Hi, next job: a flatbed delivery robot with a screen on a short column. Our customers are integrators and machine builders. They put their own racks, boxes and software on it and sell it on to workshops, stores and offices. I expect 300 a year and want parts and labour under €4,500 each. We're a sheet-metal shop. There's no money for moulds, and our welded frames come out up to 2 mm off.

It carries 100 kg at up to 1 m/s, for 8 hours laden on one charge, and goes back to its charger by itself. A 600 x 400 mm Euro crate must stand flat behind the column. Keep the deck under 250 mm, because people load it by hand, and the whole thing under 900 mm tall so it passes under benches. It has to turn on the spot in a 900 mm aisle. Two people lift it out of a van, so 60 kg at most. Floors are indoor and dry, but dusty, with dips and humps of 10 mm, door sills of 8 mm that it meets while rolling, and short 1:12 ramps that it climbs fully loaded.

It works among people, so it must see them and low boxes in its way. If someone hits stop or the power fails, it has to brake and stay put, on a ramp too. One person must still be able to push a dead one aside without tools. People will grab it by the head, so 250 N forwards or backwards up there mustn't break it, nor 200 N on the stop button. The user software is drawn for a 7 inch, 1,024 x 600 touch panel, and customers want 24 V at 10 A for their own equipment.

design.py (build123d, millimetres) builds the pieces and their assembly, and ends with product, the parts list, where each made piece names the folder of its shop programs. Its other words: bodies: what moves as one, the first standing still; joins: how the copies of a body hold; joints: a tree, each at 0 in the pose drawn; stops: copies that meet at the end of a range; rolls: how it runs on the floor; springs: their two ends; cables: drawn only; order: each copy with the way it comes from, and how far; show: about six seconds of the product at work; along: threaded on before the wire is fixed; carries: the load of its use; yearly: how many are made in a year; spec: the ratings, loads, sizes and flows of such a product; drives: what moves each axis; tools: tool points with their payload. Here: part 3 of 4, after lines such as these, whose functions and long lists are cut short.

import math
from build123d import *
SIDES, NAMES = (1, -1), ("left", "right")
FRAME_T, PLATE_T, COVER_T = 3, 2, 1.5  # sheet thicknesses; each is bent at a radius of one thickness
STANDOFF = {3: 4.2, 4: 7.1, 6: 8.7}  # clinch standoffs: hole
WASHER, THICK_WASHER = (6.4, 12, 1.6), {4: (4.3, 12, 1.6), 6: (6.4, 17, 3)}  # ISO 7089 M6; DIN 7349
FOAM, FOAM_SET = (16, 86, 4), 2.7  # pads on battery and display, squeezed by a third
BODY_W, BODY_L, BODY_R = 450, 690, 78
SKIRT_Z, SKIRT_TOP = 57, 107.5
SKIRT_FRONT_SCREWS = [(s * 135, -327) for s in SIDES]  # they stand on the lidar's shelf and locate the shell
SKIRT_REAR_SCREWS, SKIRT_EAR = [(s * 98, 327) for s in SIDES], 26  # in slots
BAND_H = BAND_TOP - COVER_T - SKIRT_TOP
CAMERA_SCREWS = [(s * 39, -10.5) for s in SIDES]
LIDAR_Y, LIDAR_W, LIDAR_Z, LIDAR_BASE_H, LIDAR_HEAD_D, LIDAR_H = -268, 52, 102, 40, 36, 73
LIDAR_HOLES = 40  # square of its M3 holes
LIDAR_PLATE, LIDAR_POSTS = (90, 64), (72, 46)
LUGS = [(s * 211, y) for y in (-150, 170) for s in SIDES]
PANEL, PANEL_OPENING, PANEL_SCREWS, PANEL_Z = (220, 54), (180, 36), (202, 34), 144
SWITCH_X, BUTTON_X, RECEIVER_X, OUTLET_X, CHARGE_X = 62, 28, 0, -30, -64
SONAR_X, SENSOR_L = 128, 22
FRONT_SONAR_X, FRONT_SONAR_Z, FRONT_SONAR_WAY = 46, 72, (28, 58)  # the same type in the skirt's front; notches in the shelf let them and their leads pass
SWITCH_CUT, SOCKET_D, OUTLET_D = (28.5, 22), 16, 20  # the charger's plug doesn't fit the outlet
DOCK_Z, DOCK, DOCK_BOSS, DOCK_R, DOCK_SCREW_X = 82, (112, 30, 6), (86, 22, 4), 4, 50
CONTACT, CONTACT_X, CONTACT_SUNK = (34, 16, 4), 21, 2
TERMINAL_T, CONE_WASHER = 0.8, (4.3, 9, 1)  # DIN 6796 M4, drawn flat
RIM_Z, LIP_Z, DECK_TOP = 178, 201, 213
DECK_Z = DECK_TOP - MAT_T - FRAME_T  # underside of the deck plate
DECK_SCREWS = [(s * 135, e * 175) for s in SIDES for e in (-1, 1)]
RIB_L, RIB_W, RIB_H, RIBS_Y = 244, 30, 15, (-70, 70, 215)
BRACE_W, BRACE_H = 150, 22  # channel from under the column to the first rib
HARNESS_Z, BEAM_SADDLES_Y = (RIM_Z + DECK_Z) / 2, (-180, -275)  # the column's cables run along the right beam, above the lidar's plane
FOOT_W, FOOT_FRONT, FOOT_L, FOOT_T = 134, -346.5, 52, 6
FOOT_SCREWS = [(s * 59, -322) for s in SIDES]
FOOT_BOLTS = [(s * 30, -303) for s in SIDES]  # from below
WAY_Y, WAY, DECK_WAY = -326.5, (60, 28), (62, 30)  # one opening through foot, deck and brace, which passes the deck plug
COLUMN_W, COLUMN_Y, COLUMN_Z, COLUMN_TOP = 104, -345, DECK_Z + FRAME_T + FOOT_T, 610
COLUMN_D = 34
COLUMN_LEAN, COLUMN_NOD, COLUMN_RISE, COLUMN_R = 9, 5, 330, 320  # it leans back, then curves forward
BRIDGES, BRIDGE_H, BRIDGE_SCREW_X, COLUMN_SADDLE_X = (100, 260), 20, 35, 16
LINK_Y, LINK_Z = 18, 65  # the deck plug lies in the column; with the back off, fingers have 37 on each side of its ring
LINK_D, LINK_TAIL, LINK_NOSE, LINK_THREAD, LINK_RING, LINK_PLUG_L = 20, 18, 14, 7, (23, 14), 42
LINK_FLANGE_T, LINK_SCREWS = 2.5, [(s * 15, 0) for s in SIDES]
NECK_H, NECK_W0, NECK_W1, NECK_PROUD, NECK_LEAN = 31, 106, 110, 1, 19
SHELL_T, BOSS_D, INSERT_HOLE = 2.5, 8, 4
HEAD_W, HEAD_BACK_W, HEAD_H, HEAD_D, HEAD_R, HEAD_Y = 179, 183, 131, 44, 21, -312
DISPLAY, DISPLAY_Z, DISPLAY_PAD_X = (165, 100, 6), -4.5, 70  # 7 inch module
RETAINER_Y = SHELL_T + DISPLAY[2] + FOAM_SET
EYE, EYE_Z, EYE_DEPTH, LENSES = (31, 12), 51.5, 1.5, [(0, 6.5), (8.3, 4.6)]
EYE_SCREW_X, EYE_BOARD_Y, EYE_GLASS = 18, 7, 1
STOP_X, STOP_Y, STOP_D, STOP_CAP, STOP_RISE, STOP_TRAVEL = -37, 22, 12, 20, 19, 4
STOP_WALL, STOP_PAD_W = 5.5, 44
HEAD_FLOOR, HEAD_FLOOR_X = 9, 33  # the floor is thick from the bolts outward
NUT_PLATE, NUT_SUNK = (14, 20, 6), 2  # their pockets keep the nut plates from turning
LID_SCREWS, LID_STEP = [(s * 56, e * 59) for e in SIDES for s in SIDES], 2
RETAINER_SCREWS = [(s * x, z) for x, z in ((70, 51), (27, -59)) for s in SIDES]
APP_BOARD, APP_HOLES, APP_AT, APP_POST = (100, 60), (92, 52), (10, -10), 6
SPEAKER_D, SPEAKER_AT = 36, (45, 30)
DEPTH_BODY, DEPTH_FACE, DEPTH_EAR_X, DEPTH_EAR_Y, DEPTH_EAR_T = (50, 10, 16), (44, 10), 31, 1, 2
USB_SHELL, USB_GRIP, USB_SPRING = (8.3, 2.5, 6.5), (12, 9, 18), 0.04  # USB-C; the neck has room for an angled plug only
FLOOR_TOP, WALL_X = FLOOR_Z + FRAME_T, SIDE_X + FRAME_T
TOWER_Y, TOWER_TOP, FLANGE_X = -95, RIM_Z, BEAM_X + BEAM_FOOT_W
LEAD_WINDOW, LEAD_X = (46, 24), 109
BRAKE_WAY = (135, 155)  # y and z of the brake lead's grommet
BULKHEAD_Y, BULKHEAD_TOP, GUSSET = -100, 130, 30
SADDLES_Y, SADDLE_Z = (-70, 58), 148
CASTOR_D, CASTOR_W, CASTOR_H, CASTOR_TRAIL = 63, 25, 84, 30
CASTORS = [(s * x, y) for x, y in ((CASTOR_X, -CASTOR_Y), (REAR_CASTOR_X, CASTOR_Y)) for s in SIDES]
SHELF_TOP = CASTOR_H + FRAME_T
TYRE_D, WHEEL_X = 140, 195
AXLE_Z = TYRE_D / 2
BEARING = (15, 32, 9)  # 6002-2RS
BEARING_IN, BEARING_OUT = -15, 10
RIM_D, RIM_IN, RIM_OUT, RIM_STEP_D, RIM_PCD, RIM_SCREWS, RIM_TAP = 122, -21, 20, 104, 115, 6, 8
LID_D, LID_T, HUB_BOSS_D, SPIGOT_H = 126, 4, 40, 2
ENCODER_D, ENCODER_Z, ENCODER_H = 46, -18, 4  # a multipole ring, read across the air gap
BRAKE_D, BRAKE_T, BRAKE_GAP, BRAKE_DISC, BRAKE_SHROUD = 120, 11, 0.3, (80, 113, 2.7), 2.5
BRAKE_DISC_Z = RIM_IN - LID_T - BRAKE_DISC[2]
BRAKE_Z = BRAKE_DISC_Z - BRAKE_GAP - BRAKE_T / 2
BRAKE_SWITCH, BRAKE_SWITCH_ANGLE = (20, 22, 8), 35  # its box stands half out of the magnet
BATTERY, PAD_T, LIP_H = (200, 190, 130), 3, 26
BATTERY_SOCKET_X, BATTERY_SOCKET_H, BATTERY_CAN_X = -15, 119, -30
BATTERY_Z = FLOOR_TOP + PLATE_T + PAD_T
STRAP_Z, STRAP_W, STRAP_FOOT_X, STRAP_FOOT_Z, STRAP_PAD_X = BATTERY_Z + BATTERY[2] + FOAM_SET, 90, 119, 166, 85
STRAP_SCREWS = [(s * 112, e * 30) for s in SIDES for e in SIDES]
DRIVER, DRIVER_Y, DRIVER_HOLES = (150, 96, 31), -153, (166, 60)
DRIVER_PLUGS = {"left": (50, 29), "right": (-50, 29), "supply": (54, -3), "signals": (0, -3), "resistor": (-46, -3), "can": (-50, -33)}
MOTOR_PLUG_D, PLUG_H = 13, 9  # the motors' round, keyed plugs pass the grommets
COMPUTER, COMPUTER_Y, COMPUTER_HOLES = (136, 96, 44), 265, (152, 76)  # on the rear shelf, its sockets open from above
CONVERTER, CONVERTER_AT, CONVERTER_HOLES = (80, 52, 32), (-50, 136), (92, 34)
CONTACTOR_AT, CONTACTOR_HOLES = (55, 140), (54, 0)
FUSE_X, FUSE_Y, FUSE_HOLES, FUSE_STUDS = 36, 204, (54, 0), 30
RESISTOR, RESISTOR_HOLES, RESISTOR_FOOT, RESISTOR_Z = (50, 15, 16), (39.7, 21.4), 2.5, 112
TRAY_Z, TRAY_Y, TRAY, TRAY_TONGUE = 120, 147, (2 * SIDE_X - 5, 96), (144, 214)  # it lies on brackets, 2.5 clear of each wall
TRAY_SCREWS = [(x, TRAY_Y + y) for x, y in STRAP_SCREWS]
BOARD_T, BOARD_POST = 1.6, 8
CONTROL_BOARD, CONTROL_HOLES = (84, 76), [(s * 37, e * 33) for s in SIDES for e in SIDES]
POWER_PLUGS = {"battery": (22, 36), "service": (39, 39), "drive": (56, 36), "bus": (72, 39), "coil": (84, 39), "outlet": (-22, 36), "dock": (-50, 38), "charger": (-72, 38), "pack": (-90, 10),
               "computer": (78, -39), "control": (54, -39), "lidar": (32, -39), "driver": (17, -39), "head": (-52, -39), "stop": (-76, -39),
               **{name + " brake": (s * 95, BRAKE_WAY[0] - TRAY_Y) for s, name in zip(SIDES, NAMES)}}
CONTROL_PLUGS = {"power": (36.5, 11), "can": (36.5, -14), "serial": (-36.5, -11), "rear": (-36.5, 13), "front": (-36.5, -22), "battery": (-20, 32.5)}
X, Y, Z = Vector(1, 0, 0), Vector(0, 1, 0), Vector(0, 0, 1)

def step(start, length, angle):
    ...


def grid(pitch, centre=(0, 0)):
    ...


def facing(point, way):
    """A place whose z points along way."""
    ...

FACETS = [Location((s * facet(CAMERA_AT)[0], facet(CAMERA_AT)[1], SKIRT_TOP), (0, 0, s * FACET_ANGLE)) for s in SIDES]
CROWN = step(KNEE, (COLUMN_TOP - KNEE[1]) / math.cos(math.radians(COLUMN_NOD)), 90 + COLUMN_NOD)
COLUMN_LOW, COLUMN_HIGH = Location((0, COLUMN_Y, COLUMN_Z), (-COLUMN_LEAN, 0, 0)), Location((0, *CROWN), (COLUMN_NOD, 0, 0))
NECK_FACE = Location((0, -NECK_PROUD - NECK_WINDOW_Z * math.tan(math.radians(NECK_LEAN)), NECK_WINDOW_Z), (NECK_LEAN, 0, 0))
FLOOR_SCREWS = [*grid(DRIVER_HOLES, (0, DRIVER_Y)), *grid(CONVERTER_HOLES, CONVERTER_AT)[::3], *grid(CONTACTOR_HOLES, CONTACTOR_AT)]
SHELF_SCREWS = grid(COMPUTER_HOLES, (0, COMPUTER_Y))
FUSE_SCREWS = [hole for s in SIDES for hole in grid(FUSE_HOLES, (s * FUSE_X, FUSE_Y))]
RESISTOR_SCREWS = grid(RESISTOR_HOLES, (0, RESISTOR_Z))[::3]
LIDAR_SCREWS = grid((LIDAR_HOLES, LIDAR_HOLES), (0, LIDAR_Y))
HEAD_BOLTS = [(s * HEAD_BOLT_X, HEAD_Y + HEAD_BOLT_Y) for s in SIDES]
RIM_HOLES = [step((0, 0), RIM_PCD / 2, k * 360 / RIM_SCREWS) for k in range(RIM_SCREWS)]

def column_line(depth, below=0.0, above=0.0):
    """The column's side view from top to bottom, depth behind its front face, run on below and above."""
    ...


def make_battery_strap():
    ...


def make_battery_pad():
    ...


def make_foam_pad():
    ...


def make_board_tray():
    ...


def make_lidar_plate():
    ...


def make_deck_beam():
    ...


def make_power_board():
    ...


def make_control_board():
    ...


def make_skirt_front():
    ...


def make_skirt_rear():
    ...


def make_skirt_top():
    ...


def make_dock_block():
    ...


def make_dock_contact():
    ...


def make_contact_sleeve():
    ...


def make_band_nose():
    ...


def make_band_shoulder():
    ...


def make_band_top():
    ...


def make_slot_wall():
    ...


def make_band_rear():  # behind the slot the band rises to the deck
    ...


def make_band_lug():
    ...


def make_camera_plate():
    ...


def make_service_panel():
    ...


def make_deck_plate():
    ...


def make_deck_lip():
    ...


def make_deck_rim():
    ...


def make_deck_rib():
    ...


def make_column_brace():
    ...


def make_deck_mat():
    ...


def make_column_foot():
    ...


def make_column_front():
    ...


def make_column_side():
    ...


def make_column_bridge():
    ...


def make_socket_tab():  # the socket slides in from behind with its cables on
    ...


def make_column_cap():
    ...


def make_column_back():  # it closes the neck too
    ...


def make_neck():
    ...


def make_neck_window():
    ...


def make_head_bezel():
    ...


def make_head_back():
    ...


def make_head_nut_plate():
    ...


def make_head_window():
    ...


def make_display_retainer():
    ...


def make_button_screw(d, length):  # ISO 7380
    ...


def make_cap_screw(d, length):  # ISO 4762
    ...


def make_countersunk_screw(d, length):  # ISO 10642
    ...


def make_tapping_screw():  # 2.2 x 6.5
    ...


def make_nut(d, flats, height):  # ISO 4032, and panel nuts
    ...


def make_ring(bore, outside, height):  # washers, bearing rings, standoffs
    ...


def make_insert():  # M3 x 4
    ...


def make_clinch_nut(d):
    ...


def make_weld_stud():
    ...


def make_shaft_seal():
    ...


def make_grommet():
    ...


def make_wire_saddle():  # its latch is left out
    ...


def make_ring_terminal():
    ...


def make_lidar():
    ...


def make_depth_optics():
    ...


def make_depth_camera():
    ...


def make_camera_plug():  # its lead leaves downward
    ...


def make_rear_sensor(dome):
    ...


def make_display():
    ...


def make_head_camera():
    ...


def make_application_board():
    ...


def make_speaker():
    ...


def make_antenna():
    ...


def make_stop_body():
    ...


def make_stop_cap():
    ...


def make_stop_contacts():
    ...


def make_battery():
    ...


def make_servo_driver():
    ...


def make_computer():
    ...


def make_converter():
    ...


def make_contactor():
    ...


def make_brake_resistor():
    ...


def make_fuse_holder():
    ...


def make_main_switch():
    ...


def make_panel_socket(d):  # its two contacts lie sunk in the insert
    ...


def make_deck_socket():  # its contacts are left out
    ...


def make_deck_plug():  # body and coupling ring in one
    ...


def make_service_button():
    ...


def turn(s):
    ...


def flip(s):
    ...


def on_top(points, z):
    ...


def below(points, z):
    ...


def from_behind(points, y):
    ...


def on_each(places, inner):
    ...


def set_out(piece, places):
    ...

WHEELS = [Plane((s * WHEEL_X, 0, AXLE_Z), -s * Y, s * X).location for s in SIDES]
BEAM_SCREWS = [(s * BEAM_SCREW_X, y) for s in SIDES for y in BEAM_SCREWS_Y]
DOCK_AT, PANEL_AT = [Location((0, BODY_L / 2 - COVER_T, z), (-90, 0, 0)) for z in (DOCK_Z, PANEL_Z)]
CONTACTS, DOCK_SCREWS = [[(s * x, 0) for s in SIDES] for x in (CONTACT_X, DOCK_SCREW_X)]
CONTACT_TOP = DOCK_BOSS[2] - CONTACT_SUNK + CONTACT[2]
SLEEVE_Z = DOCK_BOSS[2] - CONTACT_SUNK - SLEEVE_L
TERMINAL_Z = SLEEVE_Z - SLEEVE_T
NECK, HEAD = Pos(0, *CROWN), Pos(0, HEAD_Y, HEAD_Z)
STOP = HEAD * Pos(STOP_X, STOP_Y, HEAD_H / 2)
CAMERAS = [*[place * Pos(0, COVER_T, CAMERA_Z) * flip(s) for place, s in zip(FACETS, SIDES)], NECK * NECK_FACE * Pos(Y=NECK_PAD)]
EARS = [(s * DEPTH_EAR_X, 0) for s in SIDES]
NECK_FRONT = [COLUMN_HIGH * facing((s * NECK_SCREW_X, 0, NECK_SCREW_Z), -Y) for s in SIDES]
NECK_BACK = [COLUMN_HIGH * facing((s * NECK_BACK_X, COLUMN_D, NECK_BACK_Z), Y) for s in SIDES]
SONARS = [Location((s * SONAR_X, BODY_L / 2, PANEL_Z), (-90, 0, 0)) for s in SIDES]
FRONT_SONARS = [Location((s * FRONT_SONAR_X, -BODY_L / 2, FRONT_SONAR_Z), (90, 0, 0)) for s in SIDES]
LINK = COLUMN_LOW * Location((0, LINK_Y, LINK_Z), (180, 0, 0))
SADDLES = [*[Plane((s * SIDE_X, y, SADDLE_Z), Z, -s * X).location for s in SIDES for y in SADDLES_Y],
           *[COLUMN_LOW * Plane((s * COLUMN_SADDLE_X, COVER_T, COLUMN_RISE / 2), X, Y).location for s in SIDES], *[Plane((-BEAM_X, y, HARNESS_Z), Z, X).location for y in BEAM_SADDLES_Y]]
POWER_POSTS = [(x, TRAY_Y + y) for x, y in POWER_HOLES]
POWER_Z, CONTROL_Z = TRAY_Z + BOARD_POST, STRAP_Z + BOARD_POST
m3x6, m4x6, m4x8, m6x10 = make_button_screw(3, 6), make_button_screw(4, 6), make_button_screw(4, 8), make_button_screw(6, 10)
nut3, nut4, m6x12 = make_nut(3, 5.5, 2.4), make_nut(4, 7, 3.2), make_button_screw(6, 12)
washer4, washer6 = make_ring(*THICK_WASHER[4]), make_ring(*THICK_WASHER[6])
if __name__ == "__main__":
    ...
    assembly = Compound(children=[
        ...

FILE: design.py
        *set_out(make_countersunk_screw(3, 10), on_each(WHEELS, [*on_top(RIM_HOLES, RIM_OUT + LID_T), *below(RIM_HOLES, RIM_IN - LID_T)])),  # Cover screw
        *set_out(make_ring(HUB_BOSS_D, ENCODER_D, ENCODER_H), on_each(WHEELS, [Pos(Z=ENCODER_Z)])),  # Encoder ring
        *set_out(make_shaft_seal(), on_each(WHEELS, [Pos(Z=RIM_IN - LID_T)])),  # Shaft seal
        *set_out(make_ring(*BRAKE_DISC), on_each(WHEELS, [Pos(Z=BRAKE_DISC_Z)])),  # Brake disc
        Pos(Z=FLOOR_TOP + PLATE_T) * make_battery_pad(),  # Battery pad-1
        Pos(Z=BATTERY_Z) * make_battery(),  # Battery-1
        *set_out(make_foam_pad(), [*[Pos(s * STRAP_PAD_X, 0, STRAP_Z - FOAM[2]) for s in SIDES], *[HEAD * Location((s * DISPLAY_PAD_X, RETAINER_Y, DISPLAY_Z), (90, 0, 0)) for s in SIDES]]),  # Foam pad
        Pos() * make_battery_strap(),  # Battery strap-1
        *set_out(washer4, on_top(STRAP_SCREWS, STRAP_FOOT_Z + COVER_T)),  # Strap washer
        *set_out(m4x8, on_top(STRAP_SCREWS, STRAP_FOOT_Z + COVER_T + THICK_WASHER[4][2])),  # Strap screw
        Pos(0, DRIVER_Y, FLOOR_TOP) * make_servo_driver(),  # Servo driver-1
        Pos(0, COMPUTER_Y, SHELF_TOP) * make_computer(),  # Computer-1
        Pos(*CONVERTER_AT, FLOOR_TOP) * make_converter(),  # Outlet converter-1
        Pos(*CONTACTOR_AT, FLOOR_TOP) * make_contactor(),  # Contactor-1
        Pos(FUSE_X, FUSE_Y, TRAY_Z + PLATE_T) * make_fuse_holder(),  # Main fuse-1
        Pos(-FUSE_X, FUSE_Y, TRAY_Z + PLATE_T) * make_fuse_holder(),  # Outlet fuse-1
        *set_out(m4x8, [*on_top(FLOOR_SCREWS, FLOOR_TOP + PLATE_T), *on_top(SHELF_SCREWS, SHELF_TOP + PLATE_T), *on_top(FUSE_SCREWS, TRAY_Z + 2 * PLATE_T)]),  # Unit screw
        Location((0, BULKHEAD_Y - FRAME_T, RESISTOR_Z), (90, 0, 0)) * make_brake_resistor(),  # Brake resistor-1
        *set_out(m3x6, [facing((x, BULKHEAD_Y - FRAME_T - RESISTOR_FOOT, z), -Y) for x, z in RESISTOR_SCREWS]),  # Resistor screw
        *set_out(make_wire_saddle(), SADDLES),  # Wire saddle
        Pos() * make_board_tray(),  # Board tray-1
        *set_out(washer4, on_top(TRAY_SCREWS, TRAY_Z + PLATE_T)),  # Tray washer
        *set_out(m4x8, on_top(TRAY_SCREWS, TRAY_Z + PLATE_T + THICK_WASHER[4][2])),  # Tray screw
        *set_out(make_ring(3, STANDOFF[3], BOARD_POST), [*on_top(POWER_POSTS, TRAY_Z), *on_top(CONTROL_HOLES, STRAP_Z)]),  # Board post
        Pos(0, TRAY_Y, POWER_Z) * make_power_board(),  # Power board-1
        Pos(Z=CONTROL_Z) * make_control_board(),  # Control board-1
        *set_out(m3x6, [*on_top(POWER_POSTS, POWER_Z + BOARD_T), *on_top(CONTROL_HOLES, CONTROL_Z + BOARD_T)]),  # Board screw
        Pos(0, LIDAR_Y, LIDAR_Z) * make_lidar_plate(),  # Lidar plate-1
        Pos(0, LIDAR_Y, LIDAR_Z) * make_lidar(),  # Lidar-1
        *set_out(m3x6, below(LIDAR_SCREWS, LIDAR_Z - PLATE_T)),  # Lidar screw
        *set_out(m4x8, on_top(grid(LIDAR_POSTS, (0, LIDAR_Y)), LIDAR_Z)),  # Lidar plate screw
        Pos() * make_skirt_top(),  # Skirt top-1
        Pos() * make_skirt_front(),  # Skirt front-1
        Pos() * make_skirt_rear(),  # Skirt rear-1
        *set_out(make_ring(*WASHER), on_top(SKIRT_FRONT_SCREWS, SKIRT_TOP)),  # Skirt washer
        *set_out(washer6, on_top(SKIRT_REAR_SCREWS, SKIRT_TOP)),  # Skirt slot washer
        *set_out(m6x12, [*on_top(SKIRT_FRONT_SCREWS, SKIRT_TOP + WASHER[2]), *on_top(SKIRT_REAR_SCREWS, SKIRT_TOP + THICK_WASHER[6][2])]),  # Skirt screw
        Pos() * make_band_top(),  # Band top-1
        Pos() * make_band_nose(),  # Band nose-1
        *set_out(make_band_shoulder(), [Pos(Z=SKIRT_TOP + BAND_H / 2) * flip(s) for s in SIDES]),  # Band shoulder
        Pos() * make_band_rear(),  # Band rear-1
        Pos() * make_slot_wall(),  # Slot wall-1
        *set_out(make_band_lug(), [Pos(x, y, SKIRT_TOP) * turn(x / abs(x)) for x, y in LUGS]),  # Band lug
        *set_out(make_clinch_nut(4), on_top(LUGS, SKIRT_TOP + COVER_T)),  # Lug nut
        *set_out(m4x6, below(LUGS, SKIRT_TOP - COVER_T)),  # Band screw
        *set_out(make_camera_plate(), FACETS),  # Camera plate
        *set_out(make_weld_stud(), on_each(CAMERAS[:2], from_behind(EARS, 0))),  # Camera stud
        *set_out(make_clinch_nut(3), on_each(FACETS, below(CAMERA_SCREWS, -2 * COVER_T))),  # Camera plate nut
        *set_out(make_depth_camera(), CAMERAS),  # Depth camera
        *set_out(make_depth_optics(), CAMERAS),  # Depth camera optics
        CAMERAS[2] * make_camera_plug(),  # Camera plug-1
        *set_out(nut3, on_each(CAMERAS[:2], from_behind(EARS, DEPTH_EAR_Y + DEPTH_EAR_T))),  # Camera nut
        *set_out(m3x6, on_each(FACETS, on_top(CAMERA_SCREWS, 0))),  # Camera plate screw
        DOCK_AT * make_dock_block(),  # Dock block-1
        *set_out(make_dock_contact(), on_each([DOCK_AT], on_top(CONTACTS, CONTACT_TOP))),  # Dock contact
        *set_out(make_countersunk_screw(4, 20), on_each([DOCK_AT], on_top(CONTACTS, CONTACT_TOP))),  # Contact screw
        *set_out(make_ring_terminal(), [DOCK_AT * Location((s * CONTACT_X, 0, TERMINAL_Z), (180, 0, 90 - s * 45)) for s in SIDES]),  # Ring terminal
        *set_out(make_contact_sleeve(), on_each([DOCK_AT], on_top(CONTACTS, SLEEVE_Z))),  # Contact sleeve
        *set_out(make_ring(*CONE_WASHER), on_each([DOCK_AT], below(CONTACTS, TERMINAL_Z - TERMINAL_T))),  # Contact washer
        *set_out(washer4, on_each([DOCK_AT], below(DOCK_SCREWS, -DOCK[2]))),  # Dock washer
        *set_out(nut4, on_each([DOCK_AT], [*below(CONTACTS, TERMINAL_Z - TERMINAL_T - CONE_WASHER[2]), *below(DOCK_SCREWS, -DOCK[2] - THICK_WASHER[4][2])])),  # Dock nut
        *set_out(make_button_screw(4, 16), on_each([DOCK_AT], on_top(DOCK_SCREWS, COVER_T))),  # Dock screw
        PANEL_AT * make_service_panel(),  # Service panel-1
        *set_out(make_clinch_nut(4), on_each([PANEL_AT], below(grid(PANEL_SCREWS), -COVER_T))),  # Panel nut
        *set_out(m4x6, on_each([PANEL_AT], on_top(grid(PANEL_SCREWS), COVER_T))),  # Panel screw
        PANEL_AT * Pos(X=SWITCH_X) * make_main_switch(),  # Main switch-1
        PANEL_AT * Pos(X=BUTTON_X) * make_service_button(),  # Service button-1
        PANEL_AT * Pos(X=CHARGE_X) * make_panel_socket(SOCKET_D),  # Charge socket-1
        PANEL_AT * Pos(X=OUTLET_X) * make_panel_socket(OUTLET_D),  # Outlet socket-1

        PANEL_AT * Pos(X=RECEIVER_X) * make_rear_sensor(2),  # Dock receiver-1
        *set_out(make_rear_sensor(-0.5), SONARS),  # Rear sonar
        *set_out(make_rear_sensor(-0.5), FRONT_SONARS),  # Front sonar
        *set_out(make_nut(SOCKET_D, 19, 3), [*on_each([PANEL_AT], below([(x, 0) for x in (BUTTON_X, CHARGE_X, RECEIVER_X)], -COVER_T)), *on_each(SONARS + FRONT_SONARS, below([(0, 0)], -COVER_T))]),  # Socket nut
        PANEL_AT * facing((OUTLET_X, 0, -COVER_T), -Z) * make_nut(OUTLET_D, 24, 3),  # Outlet nut-1
        *set_out(make_deck_beam(), [turn(s) for s in SIDES]),  # Deck beam
        *set_out(make_clinch_nut(5), below(DECK_SCREWS, DECK_Z - FRAME_T)),  # Deck nut
        *set_out(washer6, on_top(BEAM_SCREWS, TOWER_TOP + FRAME_T)),  # Beam washer
        *set_out(make_button_screw(6, 16), on_top(BEAM_SCREWS, TOWER_TOP + FRAME_T + THICK_WASHER[6][2])),  # Beam screw
        COLUMN_LOW * Pos(Z=LINK_Z) * make_socket_tab(),  # Socket tab-1
        LINK * make_deck_socket(),  # Deck socket-1
        *set_out(m3x6, on_each([LINK], on_top(LINK_SCREWS, LINK_FLANGE_T))),  # Deck socket screw
        LINK * make_deck_plug(),  # Deck plug-1
        Pos() * make_deck_plate(),  # Deck plate-1
        *set_out(make_deck_lip(), [turn(s) for s in SIDES]),  # Deck lip
        *set_out(make_deck_rim(), [turn(s) for s in SIDES]),  # Deck rim
        *set_out(make_deck_rib(), [Pos(0, y, DECK_Z) for y in RIBS_Y]),  # Deck rib
        Pos() * make_column_brace(),  # Column brace-1
        *set_out(make_clinch_nut(5), below(FOOT_SCREWS, DECK_Z - FRAME_T)),  # Foot nut
        *set_out(make_grommet(), [*[facing((s * WALL_X, *BRAKE_WAY), s * X) for s in SIDES], *from_behind([(s * LEAD_X, AXLE_Z) for s in SIDES], BULKHEAD_Y)]),  # Grommet
        Pos() * make_deck_mat(),  # Deck mat-1
        *set_out(make_button_screw(5, 10), on_top(DECK_SCREWS, DECK_Z + FRAME_T)),  # Deck screw
        Pos() * make_column_foot(),  # Column foot-1
        Pos() * make_column_front(),  # Column front-1
        *set_out(make_column_side(), [Pos(X=s * (COLUMN_W - FRAME_T) / 2) for s in SIDES]),  # Column side
        *set_out(make_column_bridge(), [COLUMN_LOW * Pos(0, COLUMN_D - COVER_T, z) for z in BRIDGES]),  # Column bridge
        Pos() * make_column_cap(),  # Column cap-1
        Pos() * make_column_back(),  # Column back-1
        *set_out(m4x6, on_each([COLUMN_LOW], from_behind([(s * BRIDGE_SCREW_X, z) for z in BRIDGES for s in SIDES], COLUMN_D))),  # Column back screw
        *set_out(make_cap_screw(5, 16), on_top(FOOT_SCREWS, COLUMN_Z)),  # Foot screw
        *set_out(m6x12, below(FOOT_BOLTS, DECK_Z - FRAME_T)),  # Foot bolt
        NECK * make_neck(),  # Neck-1
        NECK * NECK_FACE * make_neck_window(),  # Neck window-1
        *set_out(make_insert(), [*on_each(NECK_FRONT + NECK_BACK, [Pos(Z=-COVER_T)]), *on_each(CAMERAS[2:], from_behind(EARS, DEPTH_EAR_Y))]),  # Neck insert
        *set_out(m3x6, NECK_FRONT + NECK_BACK),  # Neck screw
        *set_out(m3x6, on_each(CAMERAS[2:], from_behind(EARS, DEPTH_EAR_Y + DEPTH_EAR_T))),  # Neck camera screw
        HEAD * make_head_bezel(),  # Head bezel-1
        HEAD * make_head_back(),  # Head back-1
        HEAD * Pos(0, EYE_DEPTH, EYE_Z) * make_head_window(),  # Head window-1
        *set_out(make_insert(), on_each([HEAD], [*from_behind(RETAINER_SCREWS, RETAINER_Y), *from_behind(LID_SCREWS, HEAD_D - SHELL_T - LID_STEP)])),  # Head insert
        *set_out(make_head_nut_plate(), on_top(HEAD_BOLTS, COLUMN_TOP + NECK_H + HEAD_FLOOR - NUT_SUNK)),  # Head nut plate
        *set_out(make_cap_screw(6, 50), below(HEAD_BOLTS, COLUMN_TOP - FOOT_T)),  # Head bolt
        *set_out(make_button_screw(3, 8), on_each([HEAD], from_behind(LID_SCREWS, HEAD_D))),  # Head back screw
        HEAD * Pos(0, SHELL_T, DISPLAY_Z) * make_display(),  # Touchscreen-1
        HEAD * Pos(Y=RETAINER_Y) * make_display_retainer(),  # Display retainer-1
        *set_out(m3x6, on_each([HEAD], from_behind(RETAINER_SCREWS, RETAINER_Y + COVER_T))),  # Retainer screw
        *set_out(make_ring(3, STANDOFF[3], APP_POST), on_each([HEAD], from_behind(grid(APP_HOLES, APP_AT), RETAINER_Y))),  # Application post
        HEAD * Plane((APP_AT[0], RETAINER_Y + APP_POST, APP_AT[1]), -X, Y).location * make_application_board(),  # Application board-1
        *set_out(m3x6, on_each([HEAD], from_behind(grid(APP_HOLES, APP_AT), RETAINER_Y + APP_POST + BOARD_T))),  # Application screw
        HEAD * Pos(0, EYE_BOARD_Y, EYE_Z) * make_head_camera(),  # Head camera-1
        *set_out(make_tapping_screw(), on_each([HEAD], from_behind([(s * EYE_SCREW_X, EYE_Z) for s in SIDES], EYE_BOARD_Y + BOARD_T))),  # Head camera screw
        HEAD * Location((SPEAKER_AT[0], HEAD_D - SHELL_T, SPEAKER_AT[1]), (90, 0, 0)) * make_speaker(),  # Speaker-1
        *set_out(make_antenna(), [HEAD * Location((s * 50, HEAD_D - SHELL_T, -8), (90, 0, 0)) for s in SIDES]),  # Antenna
        STOP * make_stop_body(),  # Stop button body-1
        STOP * make_stop_cap(),  # Stop button cap-1
        STOP * facing((0, 0, -STOP_WALL), -Z) * make_ring(STOP_D, 17, 4),  # Stop button nut-1
        STOP * make_stop_contacts(),  # Stop button contacts-1
    ])


# Harness
def xyz(place, point=(0, 0, 0)):
    return [round(v, 2) for v in (place * Pos(*point)).position]


def lead(d, colour, *corners, body="chassis", first=None):
    """A cable along straight runs, bent at 3.2 d in each corner. first: the body that its first run is fast to."""
    corners = [Vector(*corner) for corner in corners]
    ways = [(b - a).normalized() for a, b in zip(corners, corners[1:])]
    through = [(corners[0], ways[0])]
    for corner, before, after in zip(corners[1:], ways, ways[1:]):
        reach = 3.2 * d * math.tan(math.radians(before.get_angle(after)) / 2)
        through += [(corner - before * reach, before), (corner + after * reach, after)]
    through.append((corners[-1], ways[-1]))
    return {"d": d, "finish": colour + " rubber", "through": [[first if first and k < 2 else body, [round(v, 2) for v in point], [round(v, 3) for v in way]] for k, (point, way) in enumerate(through)]}


def plug(name, z, pin=0):
    """Corners from a plug on the power board up to the height z."""
    x, y = POWER_PLUGS[name]
    return [(x + pin, TRAY_Y + y, POWER_Z + BOARD_T), (x + pin, TRAY_Y + y, z)]


def port(s, row, x):
    """Corners from a socket of the computer out to x."""
    return [(s * reach, COMPUTER_Y + 18 * row - 27, SHELF_TOP + 22) for reach in (COMPUTER[0] / 2 + 4, x)]


def rising(corners, z):
    """The same corners, and on straight up or down to the height z."""
    return [*corners, (*corners[-1][:2], z)]


def upright(x, y, start, end):
    return [(x, y, start), (x, y, end)]


def at_battery(x, out):
    return [(BATTERY_SOCKET_X + x, BATTERY[1] / 2 + y, BATTERY_Z + BATTERY_SOCKET_H) for y in (6, out)]


def stud(s, e, z, off=0):
    """Corners from a fuse holder's inner (e = -1) or outer stud up to the height z."""
    return rising([(s * (FUSE_X + e * FUSE_STUDS / 2) + off, FUSE_Y + off, TRAY_Z + PLATE_T + 23)], z)


def on_floor(at, x, y, top, z):
    """Corners from a terminal of the contactor or the converter up to the height z."""
    return rising([(at[0] + x, at[1] + y, FLOOR_TOP + top)], z)


def control(name, lane, pin=0):
    x, y = CONTROL_PLUGS[name]
    return [(x, y + pin, CONTROL_Z + 4), (math.copysign(lane, x), y + pin, CONTROL_Z + 4)]


def to_driver(name, z, pin=0):
    x, y = DRIVER_PLUGS[name]
    return rising([(x + pin, DRIVER_Y + y, z)], FLOOR_TOP + DRIVER[2] + PLUG_H)


def to_lidar(x, y):
    return [(x, y, LIDAR_Z + 18), (x, LIDAR_Y + 32, LIDAR_Z + 18)]


def at_resistor(x):
    return x, BULKHEAD_Y - FRAME_T - RESISTOR[2] / 2, RESISTOR_Z


def to_deck_plug(k, lane, row):
    """Corners from the right lane over the slot's wall, along the beam, under the brace's flange and up into the deck plug."""
    z, y, under = HARNESS_Z + row - (TOP + MIDDLE) / 2, WAY_Y + 8 - 5.5 * k, (RIM_Z + DECK_Z - BRACE_H) / 2
    u, v = ((0, -4), (4, 0), (-4, 0), (0, 4))[k]
    return [(-lane, -84, row), (-lane, -146, z), (-lane, y + 22, z), (-lane, y, under), *upright(u, y, under, DECK_Z), *[xyz(LINK, (u, v, LINK_PLUG_L + w)) for w in (6, 0)]]


def up_the_column(k):
    """Corners from the deck socket through a saddle and up to the knee."""
    side, outer = SIDES[k // 2], SIDES[k in (1, 2)]
    x = side * (COLUMN_SADDLE_X + 3.5 * outer)
    return [*[xyz(LINK, (3 * side, 3 * outer, -LINK_TAIL - w)) for w in (0, 8)], xyz(COLUMN_LOW, (x, COLUMN_D / 2 - 3, COLUMN_RISE / 2 - 15)), (x, *column_line(COLUMN_D / 2)[1])]


def from_brake(s, name):
    """Corners from a brake's switch box along the swing arm, through the side plate and down to the power board."""
    x, (y, z), high = s * (WHEEL_X + BRAKE_Z), step((0, AXLE_Z), (BRAKE_D + BRAKE_SWITCH[0]) / 2, BRAKE_SWITCH_ANGLE), BRAKE_WAY[1] + 4.5
    return [(x, y, z), *upright(x, BRAKE_WAY[0], z, high), *plug(name + " brake", high)[::-1]]


def in_head(*points):
    return [xyz(HEAD, point) for point in points]


def to_camera(k):
    return [xyz(CAMERAS[k], (0, y, 0)) for y in (60, DEPTH_BODY[1] - 1)]


def at_panel(x, depth):
    return [xyz(PANEL_AT, (x, 0, -depth - 24)), xyz(PANEL_AT, (x, 0, -depth))]


PITCH, INNER, OUTER, OVER = 7, 109, 117, 174  # a lane on each side of the battery: two columns of three rows, and the control board's cables over them
TOP, MIDDLE, BOTTOM = SADDLE_Z + PITCH, SADDLE_Z, SADDLE_Z - PITCH
APP_Y = RETAINER_Y + APP_POST

# Rails, from the 38.4 V 25 Ah pack through the 30 A fuse and the main switch:
#   38.4 V, 18 A peak: power board, contactor, servo driver, which has the brake resistor on its chopper. Each hub motor has a channel (5 N m at 5 A, 9 N m at 9 A)
#       and one lead with its phases, Hall sensors, encoder and thermistor. A relay precharges the driver through 22 ohm before the contactor closes
#   38.4 V, 11 A, 15 A fuse: power board to the converter, which gives 24 V 16 A at the spare outlet through a 20 A fuse
#   24 V, 1.4 A, from the power board: lidar (0.2 A), charge relay and, through the stop chain, contactor coil (0.15 A), precharge relay and
#       the two brakes (0.46 A each to lift, then held at half the voltage), each on a lead of its own
#   12 V, 2.5 A, twice, from the power board: computer (2 A; it feeds the three depth cameras by USB); application board (1 A, with screen, camera and speaker)
#   5 V, 1 A, from the power board: control board (0.2 A) with the four sonars and the dock receiver
# Charging, 43.2 V 5 A, joins the pack between main fuse and main switch, so it charges a robot that is off and never feeds one: the charge socket through a diode,
#   and its voltage holds the contactor open; the dock contacts through the charge relay, which is open until the robot is docked.
# Stop chain: the stop button's first contact and the switches of both brake levers, in series. It is the only feed of contactor and brakes. The second contact opens
#   the driver's enable. The control board reads that contact, the brakes' voltage and the driver's, and so finds a bridged chain, a shorted switch or a welded contactor.
# Brakes: 2 x 12 N m give 343 N at the tyres, 1.6 times the pull of the laden robot on 8 degrees. Their coils empty into a 33 V suppressor, so they close in about 30 ms
#   and stop it from 1 m/s in about 0.3 m on the level and 0.7 m down that slope.
# Pushing: the service button is an input only. One press asks the control board to open the contactor and lift the brakes, until the next press or the stop button.
#   Without power, both brake levers are pressed down; the robot can't drive until both are back.
# Data: CAN from control board to driver and to the pack's management board (charge, current, temperature), serial to the computer, Ethernet from there to lidar and head.
# There is no fan. The 4.5 mm wires are 4 mm2, the single 3.5 mm wires 2.5 mm2. The plugs on most cables' ends are left out
CABLES = [
    lead(4.5, "red", *at_battery(-6, 95), *stud(1, -1, 167)[::-1]),  # battery + to fuse
    lead(4.5, "red", *stud(1, 1, 163, 2), *at_panel(SWITCH_X + 6, 26)),  # fuse to switch
    lead(3.5, "red", *stud(1, 1, 176, -1.5), *plug("pack", 176)[::-1]),  # charging, from the power board to the fuse
    lead(4.5, "red", *at_panel(SWITCH_X - 6, 26)[::-1], (38, 215, 162), *plug("battery", 162, -3.6)[::-1]),  # switch to power board
    lead(4.5, "black", *at_battery(6, 45), *plug("battery", 167, 3.6)[::-1]),  # battery - to power board
    lead(2.4, "grey", *rising(at_battery(BATTERY_CAN_X, 18), 185), (-22, 56, 185), *[(CONTROL_PLUGS["battery"][0], y, CONTROL_Z + 4) for y in (44, CONTROL_PLUGS["battery"][1])]),  # the pack's CAN
    lead(3.5, "red", *plug("drive", 152, -3.6), *upright(76, 202, 152, 103), *on_floor(CONTACTOR_AT, -10, 0, 44, 103)[::-1]),  # power board to contactor
    lead(3.5, "red", *on_floor(CONTACTOR_AT, 10, 0, 44, 100), *upright(100, 203, 100, TOP), (OUTER, 170, TOP), (OUTER, -126, TOP), *to_driver("supply", TOP, 4)),  # contactor to driver
    lead(3.5, "black", *plug("drive", MIDDLE, 3.6), (OUTER, 165, MIDDLE), (OUTER, -120, MIDDLE), *to_driver("supply", MIDDLE, -4)),  # driver's return
    lead(2.4, "orange", *plug("bus", 146), *upright(90, 208, 146, 105), *on_floor(CONTACTOR_AT, 10, -3.2, 44, 105)[::-1]),  # precharge, and the driver's voltage
    lead(3, "grey", *plug("coil", 152), *upright(92, 222, 152, 110), *on_floor(CONTACTOR_AT, 0, 12, 43, 110)[::-1]),  # contactor coil, two cores
    lead(4, "grey", *plug("driver", TOP), (INNER, 136, TOP), (INNER, -106, TOP), *to_driver("signals", TOP)),  # the driver's enable, two cores
    *[lead(3.5, "orange", at_resistor(s * 33), (s * 33, DRIVER_Y + 18, RESISTOR_Z), *to_driver("resistor", RESISTOR_Z, s * 5)) for s in SIDES],  # brake resistor
    *[lead(3.5, colour, *plug("outlet", high, s * 3.6), *upright(-80, y, high, low), *on_floor(CONVERTER_AT, 25 + s * 4, 0, CONVERTER[2] + 6, low)[::-1])
      for s, colour, y, high, low in ((-1, "red", 200, 152, 100), (1, "black", 207, 159, 107))],  # converter's input
    lead(3.5, "red", *on_floor(CONVERTER_AT, -21, 0, CONVERTER[2] + 6, 100), *upright(-90, 204, 100, 167), *stud(-1, 1, 167)[::-1]),  # converter to outlet fuse
    lead(3.5, "red", *stud(-1, -1, 160), *at_panel(OUTLET_X + 4.4, 18)),  # fuse to spare outlet
    lead(3.5, "black", *on_floor(CONVERTER_AT, -29, 0, CONVERTER[2] + 6, 100), *upright(-99, 208, 100, 156), *at_panel(OUTLET_X - 4.4, 18)),  # the outlet's return
    lead(5, "grey", *plug("charger", OVER), (-72, 215, OVER), *at_panel(CHARGE_X, 18)),  # charge socket, two cores
    *[lead(2.4, colour, xyz(DOCK_AT, (s * 32.3, -11.3, TERMINAL_Z - 2)), (s * 39, 332.3, 100), *upright(s * 39, 316.5, 100, 156), (s * 3 - 47, 280, 162), (s * 2 - 50, 215, OVER), *plug("dock", OVER, 2 * s)[::-1])
      for s, colour in zip(SIDES, ("red", "black"))],  # dock contacts
    lead(3, "grey", *plug("service", 168), (BUTTON_X, 255, 168), *at_panel(BUTTON_X, 25)),  # service button, two cores
    *[lead(2.4, "grey", *control("rear", lane, pin), (-lane, 50, OVER), (-lane, y - 28 * (x < 0), OVER), *upright(x, y, OVER, PANEL_Z), (x, wall - SENSOR_L, PANEL_Z))
      for lane, pin, x, y, wall in ((114, 3, RECEIVER_X, 290, BODY_L / 2 - COVER_T), (117, 0, SONAR_X, 305, BODY_L / 2), (120, -3, -SONAR_X, 305, BODY_L / 2))],  # dock receiver and rear sonars
    *[lead(2.4, "grey", *control("front", lane, pin), (-lane, -50, 185), (-lane, -92, 185), (-lane, -160, 150), (-lane, -175, 96), *turns,
           *upright(x, -312, 96, FRONT_SONAR_Z), (x, SENSOR_L - BODY_L / 2, FRONT_SONAR_Z))
      for lane, pin, x, turns in ((80, -3, FRONT_SONAR_X, [(-80, -304, 96), (FRONT_SONAR_X - 16, -304, 96)]), (88, 3, -FRONT_SONAR_X, [(-88, -312, 96)]))],  # front sonars, under the skirt's top
    lead(5, "grey", *plug("control", OVER), (INNER, 102, OVER), (INNER, 50, OVER), *control("power", INNER)[::-1]),  # 5 V and signals of the control board
    lead(3.5, "grey", *control("can", INNER), (INNER, -50, OVER), (INNER, -106, OVER), *to_driver("can", 164)),  # CAN
    lead(3.5, "grey", *control("serial", INNER), (-INNER, 25, OVER), (-INNER, 200, OVER), *rising(port(-1, 0, 92), OVER)[::-1]),  # serial
    lead(4, "black", *plug("computer", 162), *rising(port(1, 0, 92), 162)[::-1]),  # computer's supply, two cores
    lead(4, "black", *plug("lidar", MIDDLE), (INNER, 130, MIDDLE), (INNER, -106, MIDDLE), (88, -180, 128), *to_lidar(8, -214)),  # lidar's supply, two cores
    lead(5, "blue", *rising(port(1, 1, INNER), BOTTOM), (INNER, -108, BOTTOM), (80, -172, 120), *to_lidar(-8, -205)),  # lidar's Ethernet
    *[lead(3.5, "black", *rising(port(s, 2, OUTER), BOTTOM), (s * OUTER, -112, BOTTOM), (s * OUTER, -150, 124), *to_camera(k)) for k, s in enumerate(SIDES)],  # USB of the base cameras
    lead(5, "blue", *rising(port(-1, 1, INNER), MIDDLE), *to_deck_plug(0, INNER, MIDDLE)),  # head's Ethernet, to the deck plug
    lead(3.5, "black", *rising(port(-1, 3, OUTER), MIDDLE), *to_deck_plug(2, OUTER, MIDDLE)),  # USB of the neck camera
    lead(4, "black", *plug("head", TOP), (-OUTER, 130, TOP), *to_deck_plug(3, OUTER, TOP)),  # head's supply, two cores
    lead(4, "yellow", *plug("stop", TOP), (-INNER, 108, TOP), *to_deck_plug(1, INNER, TOP)),  # stop button, four cores
    lead(5, "blue", *up_the_column(0), *in_head((12, 30, -75), (12, APP_Y + 8.5, -40))),  # the same four, from the deck socket on
    lead(3.5, "black", *up_the_column(1), (0, CROWN[0] + 19, COLUMN_TOP - 20), *[xyz(CAMERAS[2], (0, DEPTH_BODY[1] + USB_GRIP[1] / 2, z - USB_GRIP[2])) for z in (-4, 4)]),
    lead(4, "black", *up_the_column(2), *in_head((-9.5, 30, -75), (-6, APP_Y + 7.5, -40))),
    lead(4, "yellow", *up_the_column(3), *in_head((-15, 30, -75), (-15, 31, -20), (STOP_X, STOP_Y + 6, 10), (STOP_X, STOP_Y, 28), (STOP_X, STOP_Y, 42.5))),
    lead(0.5, "orange", *in_head((10, SHELL_T + DISPLAY[2], 34), (10, APP_Y + 3, 34), (10, APP_Y + 3, 18.5))),  # display's flat cable
    lead(2, "black", *in_head((0, 11.6, EYE_Z), (0, APP_Y + 5.5, EYE_Z), (-20, APP_Y + 5.5, 32), (-20, APP_Y + 5.5, 17.5))),  # head camera
    lead(1.6, "red", *in_head((SPEAKER_AT[0], 36, SPEAKER_AT[1]), (SPEAKER_AT[0], 30, SPEAKER_AT[1]), (36, APP_Y + 5.5, 26), (36, APP_Y + 5.5, 17.5))),  # speaker, two cores
    *[lead(1.2, "black", *in_head((s * 50, 40.7, -8), (s * 50, 32, -8), (10 + s * 38, APP_Y + 9, -14), (10 + s * 38, APP_Y + BOARD_T, -14))) for s in SIDES],  # antennas
    *[lead(6, "black", xyz(wheel, (0, 0, BEARING_IN + BEARING[2])), (s * LEAD_X, 0, AXLE_Z), *upright(s * LEAD_X, DRIVER_Y + DRIVER_PLUGS[name][1], AXLE_Z, 110), *to_driver(name, 110), first=name + " arm")
      for s, wheel, name in zip(SIDES, WHEELS, NAMES)],  # motor leads: the travel slides them 1 in their grommets
    *[lead(3.5, "grey", *from_brake(s, name), first=name + " arm") for s, name in zip(SIDES, NAMES)],  # brake coil and lever switch, four cores
]


def c(name, *numbers):
    """Copies by their numbers."""
    return [f"{name}-{n}" for n in numbers or (1,)]


def every(name, count, first=1):
    return c(name, *range(first, first + count))


def put(copies, way=None, travel=40):
    return {"put": copies} if way is None else {"put": copies, "from": [round(v, 5) for v in way], "travel": travel}


def group(name, *steps):
    return {"group": name, "steps": list(steps)}


def joined(kind, host, copies):
    return [[copy, host, kind] for copy in copies]


def made(name, material, finish):
    return {name: {"folder": name.lower().replace(" ", "_"), "material": material, "finish": finish}}


def unit(what, material, finish, grams, *threads):
    return {"bought": what, "material": material, "finish": finish, "grams": grams, **({"threads": list(threads)} if threads else {})}


def thread(male, d, pitch, z0, z1, at=(0, 0)):
    return {"male": male, "d": d, "pitch": pitch, "from": [*at, z0], "to": [*at, z1]}


WHITE, BLACK = "white paint", "black paint"
MADE = [
    ("mild steel S235", BLACK, ["Floor pan", "Side plate left", "Side plate right", "Front bulkhead", "Shelf rib", "Flange gusset", "Spring angle",
                                "Buffer bracket", "Skirt boss", "Battery tray", "Strap bracket", "Deck beam"]),
    ("structural steel S355", BLACK, ["Pivot pin"]),
    ("mild steel S235", WHITE, ["Deck plate", "Deck lip", "Deck rib", "Column brace", "Column foot", "Column side", "Column bridge", "Column cap", "Socket tab"]),
    ("steel DC01", WHITE, ["Skirt top", "Skirt front", "Skirt rear", "Band top", "Band nose", "Band shoulder", "Band rear", "Slot wall", "Band lug", "Camera plate",
                           "Deck rim", "Column front", "Column back"]),
    ("steel DC01", BLACK, ["Battery strap", "Service panel"]),
    ("aluminium 5052-H32", "aluminium", ["Board tray", "Lidar plate", "Display retainer"]),
    ("aluminium 6061-T6", "aluminium", ["Swing arm", "Castor arm", "Spring seat", "Spring cap"]),
    ("steel C45", "zinc steel", ["Shaft clamp"]),
    ("mild steel S235", "zinc steel", ["Castor pad", "Head nut plate"]),
    ("spring steel", "blackened steel", ["Spring"]),
    ("phenolic laminate", "black plastic", ["Dock block"]),
    ("brass C360", "nickel", ["Contact sleeve"]),
    ("copper", "nickel", ["Dock contact"]),
    ("rubber EPDM", "#242424 rubber", ["Deck mat", "Battery pad"]),
    ("foam", "#303030 rubber", ["Foam pad"]),
    ("PA12", WHITE, ["Neck", "Head bezel", "Head back"]),
    ("acrylic", "#141414 plastic", ["Neck window"]),
    ("acrylic", "clear", ["Head window"]),
    ("FR4", "green", ["Power board", "Control board"]),
]
STANDARD = {  # every screw gets a medium threadlocker, except those in the inserts and plastic of head and neck
    "ISO7380 M3x6": ["Board screw", "Resistor screw", "Lidar screw", "Neck screw", "Neck camera screw", "Retainer screw", "Application screw", "Deck socket screw"],
    "ISO7380 M3x8": ["Head back screw"],
    "ISO7380 M4x6": ["Band screw", "Panel screw", "Column back screw"],
    "ISO7380 M4x8": ["Unit screw", "Strap screw", "Tray screw", "Lidar plate screw"],
    "ISO7380 M4x16": ["Dock screw"], "ISO7380 M5x10": ["Deck screw"], "ISO7380 M6x10": ["Castor screw", "Spring screw"], "ISO7380 M6x12": ["Foot bolt"],
    "ISO7380 M6x16": ["Beam screw"], "ISO4762 M6x25": ["Clamp screw"], "ISO4762 M6x50": ["Head bolt"],
    "ISO10642 M4x20": ["Contact screw"], "ISO10642 M6x20": ["Pad screw"], "TAPPING 2.2x6.5": ["Head camera screw"],
    "ISO4032 M3": ["Camera nut"], "ISO4032 M4": ["Dock nut"],
    "CLINCH M3": ["Camera plate nut"], "CLINCH M4": ["Strap nut", "Unit nut", "Tray nut", "Lug nut", "Panel nut"], "CLINCH M5": ["Deck nut", "Foot nut"], "CLINCH M6": ["Castor nut", "Beam nut", "Bump stop nut"],
    "STANDOFF M3x6": ["Application post"], "STANDOFF M3x8": ["Board post"], "STANDOFF M4x16": ["Lidar post"], "STANDOFF M6x22": ["Skirt post"],
    "INSERT M3x4": ["Neck insert", "Head insert"],
}
CASTOR = "swivel castor, top plate 77 x 67, 63 x 25 crowned polyurethane, 70 kg"
HUB = "5.5 inch hub servo motor 36 V 150 W with bonded tyre 140 x 41, 1024-line encoder, thermistor and spring-applied brake 12 N m 24 V 11 W with latching, monitored hand release"
DEPTH = "depth camera, 79 x 63 degrees, USB 5 V 2 W"
STOP_BUTTON = "emergency stop button 12 mm, 20 mm head, twist release, 2 NC"
UNITS = {
    **{name: {"bought": size, "finish": "stainless steel"} for name, size in (("Skirt screw", "ISO7380 M6x12"), ("Skirt washer", "ISO7089 M6"), ("Camera plate screw", "ISO7380 M3x6"), ("Foot screw", "ISO4762 M5x16"))},
    **dict.fromkeys(("Strap washer", "Tray washer", "Dock washer"), unit("thick washer M4, DIN 7349, 4.3 x 12 x 1.6, 200 HV", "steel C45", "zinc steel", 1.2)),
    **dict.fromkeys(("Skirt slot washer", "Beam washer"), unit("thick washer M6, DIN 7349, 6.4 x 17 x 3, 200 HV", "steel C45", "zinc steel", 4.6)),
    "Contact washer": unit("conical spring washer M4, DIN 6796, 4.3 x 9 x 1", "spring steel", "zinc steel", 0.38),
    "Castor plate": unit(CASTOR, "zinc steel", "zinc steel", 150),
    "Castor fork": unit(CASTOR, "zinc steel", "zinc steel", 150),
    "Castor wheel": unit(CASTOR, "rubber", "black rubber", 70),
    "Pivot bush": unit("flanged composite bush 20 x 23 x 11.5, flange 30", "mild steel strip with sintered bronze and PTFE lining", "tin-plated steel", 12),  # sold oversize for its seat
    "Pivot shim": unit("shim ring 20 x 28 x 1, steel, DIN 988", "steel strip, cold rolled", "steel", 2.4),
    "Pivot clip": {**unit("shaft circlip DIN 471 20 x 1.2, groove 19 x 1.3", "spring steel", "blackened spring steel", 1.3), "flexible": True},  # pliers spread it over the journal
    "Bump stop": unit("rubber bump stop 20 x 15 with one M6 stud", "rubber", "black rubber", 11, thread(True, 6, 1, 0, 12)),
    "Rear stop": unit("hard rubber bump stop 20 x 8, 90 Shore A, with one M6 stud", "rubber", "black rubber", 8, thread(True, 6, 1, 0, 12)),
    **{name: unit(HUB, *rest) for name, *rest in (
        ("Motor shaft", "steel C45", "zinc steel", 115), ("Stator carrier", "aluminium", "aluminium", 105), ("Stator", "electrical steel M400-50A", "steel", 350), ("Winding", "copper", "copper", 230),
        ("Hall board", "FR4", "green plastic", 9), ("Brake magnet", "steel", "zinc steel", 820), ("Bearing inner ring", "steel", "steel", 12), ("Bearing outer ring", "steel", "steel", 18),
        ("Wheel rim", "aluminium", "aluminium", 285), ("Magnet ring", "steel", "nickel", 310), ("Tyre", "rubber", "black rubber", 175), ("Outer cover", "aluminium", "aluminium", 185),
        ("Inner cover", "aluminium", "aluminium", 195), ("Cover screw", "steel", "zinc steel", 0.7), ("Encoder ring", "ferrite", "black plastic", 8), ("Shaft seal", "rubber", "black rubber", 5.5),
        ("Brake disc", "steel", "steel", 105), ("Brake lever", "steel", "zinc steel", 95))},
    "Battery": unit("LiFePO4 battery pack 38.4 V 25 Ah with BMS protection, thermistor and CAN gauge", "PVC", "blue plastic", 8500),
    "Servo driver": unit("two-channel hub motor servo driver 24 to 48 V, 15 A each, CAN, enable input, brake chopper", "aluminium", "dark grey paint", 430),
    "Computer": unit("fanless industrial x86 computer 12 V 15 W", "aluminium", "aluminium", 750),
    "Outlet converter": unit("DC-DC converter 30 to 60 V in, 24 V 16 A out", "aluminium", "aluminium", 280),
    "Contactor": unit("DC contactor 48 V 50 A, 1 NO, coil 24 V 3 W", "PA6", "black plastic", 150),
    "Brake resistor": unit("aluminium-housed resistor 10 ohm 50 W", "aluminium", "aluminium", 32),
    "Main fuse": unit("MIDI fuse 30 A 58 V in its holder", "PA6", "dark grey plastic", 35),
    "Outlet fuse": unit("blade fuse 20 A 58 V in its holder", "PA6", "dark grey plastic", 30),
    "Lidar": unit("2D lidar 905 nm, 270 degrees, 25 m, 24 V 4 W, Ethernet", "PC", "black plastic", 170, *[thread(False, 3, 0.5, 0, 6, at) for at in grid((LIDAR_HOLES, LIDAR_HOLES))]),
    "Depth camera": unit(DEPTH, "aluminium", "aluminium", 20),
    "Depth camera optics": unit(DEPTH, "glass", "black plastic", 3),
    "Camera plug": unit("USB-C plug, angled, moulded on its lead", "PVC", "black plastic", 3),
    **dict.fromkeys(("Rear sonar", "Front sonar"), unit("ultrasonic sensor M16, 30 to 1500 mm, 5 V", "PBT", "black plastic", 10, thread(True, SOCKET_D, 1, 0, -SENSOR_L))),
    "Dock receiver": unit("infrared docking sensor M16, left and right beam, 5 V", "PBT", "black plastic", 8, thread(True, SOCKET_D, 1, 0, -SENSOR_L)),
    "Camera stud": unit("weld stud M3 x 8, ISO 13918 PT, steel 4.8, copper plated", "mild steel S235", "copper plated steel", 0.43, thread(True, 3, 0.5, 2, 8)),
    "Ring terminal": unit("crimp ring terminal M4, 1.5-2.5 mm2", "copper, tinned", "tin", 0.8),
    "Main switch": unit("rocker switch 31 x 25, cut-out 28.5 x 22, 48 V 30 A", "pa66", "black plastic", 15),
    "Service button": unit("short sealed service button for a 16 mm hole, 1 NO, 3 A", "stainless steel 304", "stainless steel", 16, thread(True, 16, 1, 0, -12)),
    "Charge socket": unit("round panel socket 16 mm, 2 sunk contacts, 60 V 7 A", "PA6", "black plastic", 8, thread(True, SOCKET_D, 1, 0, -14)),
    "Outlet socket": unit("round panel socket 20 mm, 2 sunk contacts, 60 V 20 A", "PA6", "black plastic", 12, thread(True, OUTLET_D, 1, 0, -14)),
    "Socket nut": unit("panel nut M16 x 1", "brass, nickel plated", "nickel", 2.6, thread(False, SOCKET_D, 1, 0, 3)),
    "Outlet nut": unit("panel nut M20 x 1", "brass, nickel plated", "nickel", 4.6, thread(False, OUTLET_D, 1, 0, 3)),
    "Deck socket": unit("round flange socket 20 mm, 2 holes, keyed, 15 poles, shielded, 3 A", "zinc", "nickel", 26, thread(True, LINK_D, 1, LINK_THREAD - 1, LINK_NOSE)),
    "Deck plug": unit("round cable plug 20 mm with coupling ring, keyed, 15 poles, shielded, 3 A", "zinc", "nickel", 30, thread(False, LINK_D, 1, LINK_THREAD, LINK_NOSE)),
    "Wire saddle": unit("self-adhesive wire saddle with latch, window 22 x 17", "pa66", "white plastic", 1.4),
    "Grommet": {**unit("rubber grommet for a 20 mm hole, 20 x 15, 3 mm panel", "rubber", "black rubber", 2), "flexible": True},
    "Touchscreen": unit("7 inch touchscreen display 1024 x 600, 3 W", "glass", "#0a0a0a plastic", 170),
    "Application board": unit("Android application board 12 V 5 W with Wi-Fi", "FR4", "green plastic", 60),
    "Head camera": unit("camera module with colour and infrared lens, USB 5 V 1 W", "FR4", "black plastic", 4),
    "Speaker": unit("speaker 36 mm, 8 ohm, 0.5 W", "steel", "dark grey paint", 8),
    "Antenna": unit("self-adhesive Wi-Fi antenna 40 x 12", "FR4", "black plastic", 1),
    "Stop button body": unit(STOP_BUTTON, "brass, nickel plated", "nickel", 8, thread(True, STOP_D, 0.75, -10, 0)),
    "Stop button cap": unit(STOP_BUTTON, "pa6", "#d0141e plastic", 3),
    "Stop button nut": unit(STOP_BUTTON, "pa6", "grey plastic", 1, thread(False, STOP_D, 0.75, 0, 4)),
    "Stop button contacts": unit(STOP_BUTTON, "pa6", "grey plastic", 4),
}

BODIES, JOINTS, STOPS, JOINS, ORDER = {"chassis": c("Floor pan")}, [], [], [], []
SIDE_PLATES, TIES = c("Side plate left") + c("Side plate right"), c("Front bulkhead") + c("Pivot pin")

# The frame is MIG welded, the pivot pin from inside; nuts and posts are pressed in before, and plugged for coating
JOINS += [*joined("weld", "Floor pan-1", SIDE_PLATES + c("Front bulkhead") + c("Battery tray") + every("Shelf rib", 4) + c("Skirt boss", 1, 2)), *joined("snap", "Front bulkhead-1", c("Grommet", 3, 4)),
          *joined("press", "Floor pan-1", every("Castor nut", 8) + every("Unit nut", 12) + c("Skirt post", 1, 2) + every("Lidar post", 4))]
ORDER += [put(c("Floor pan")), put(every("Castor nut", 8), Z, 10), put(every("Unit nut", 12), -Z, 10), put(c("Skirt post", 1, 2) + every("Lidar post", 4), -Z, 30),
          put(c("Skirt boss", 1, 2), Z, 10), put(every("Shelf rib", 4), -Z, 50), put(c("Battery tray") + c("Front bulkhead"), Z, 60)]
for k, (s, name, plate) in enumerate(zip(SIDES, NAMES, SIDE_PLATES), 1):
    pair = (2 * k - 1, 2 * k)
    outside = c("Flange gusset", k) + c("Spring angle", k)
    brackets = [(f"Strap bracket-{k}", c("Strap nut", *pair), -Z, -s * X), (f"Strap bracket-{k + 2}", c("Tray nut", *pair), -Z, -s * X),
                *[(f"Buffer bracket-{n}", c("Bump stop nut", n), way, s * X) for n, way in zip((*pair, k + 4), (Z, -Z, Z))]]
    JOINS += [*joined("weld", plate, outside + TIES + [bracket for bracket, *_ in brackets]), *[[nut, bracket, "press"] for bracket, nuts, *_ in brackets for nut in nuts],
              *joined("press", plate, every("Beam nut", 3, 3 * k - 2)), *joined("glue", plate, c("Wire saddle", *pair)), [f"Grommet-{k}", plate, "snap"]]
    ORDER += [*[group(bracket.lower(), put([bracket]), put(nuts, way, 10)) for bracket, nuts, way, _ in brackets],
              group(name + " side", put([plate]), put(every("Beam nut", 3, 3 * k - 2), -Z, 10), put(outside, s * X, 70), *[put(["@" + bracket.lower()], way) for bracket, _, _, way in brackets]),
              put([f"@{name} side"], Z, 150)]
ORDER += [put(c("Pivot pin"), X, 390), put(every("Wire saddle", 4), Z, 50), put(c("Grommet", 1), X, 10), put(c("Grommet", 2), -X, 10), put(c("Grommet", 3, 4), -Y, 10),
          put(c("Bump stop", 1, 3) + c("Rear stop", 1, 2), -Z, 15)]

for k, (x, y) in enumerate(CASTORS, 1):
    name = f"{'front' if y < 0 else 'rear'} {NAMES[x < 0]} castor"
    BODIES |= {name + " fork": c("Castor fork", k), name + " wheel": c("Castor wheel", k)}
    JOINTS += [{"name": name + " swivel", "type": "hinge", "on": "chassis" if y < 0 else NAMES[x < 0] + " castor arm", "moves": name + " fork", "at": [x, y, CASTOR_H], "axis": [0, 0, 1]},
               {"name": name, "type": "hinge", "on": name + " fork", "moves": name + " wheel", "at": [x, y + CASTOR_TRAIL, CASTOR_D / 2], "axis": [1, 0, 0]}]
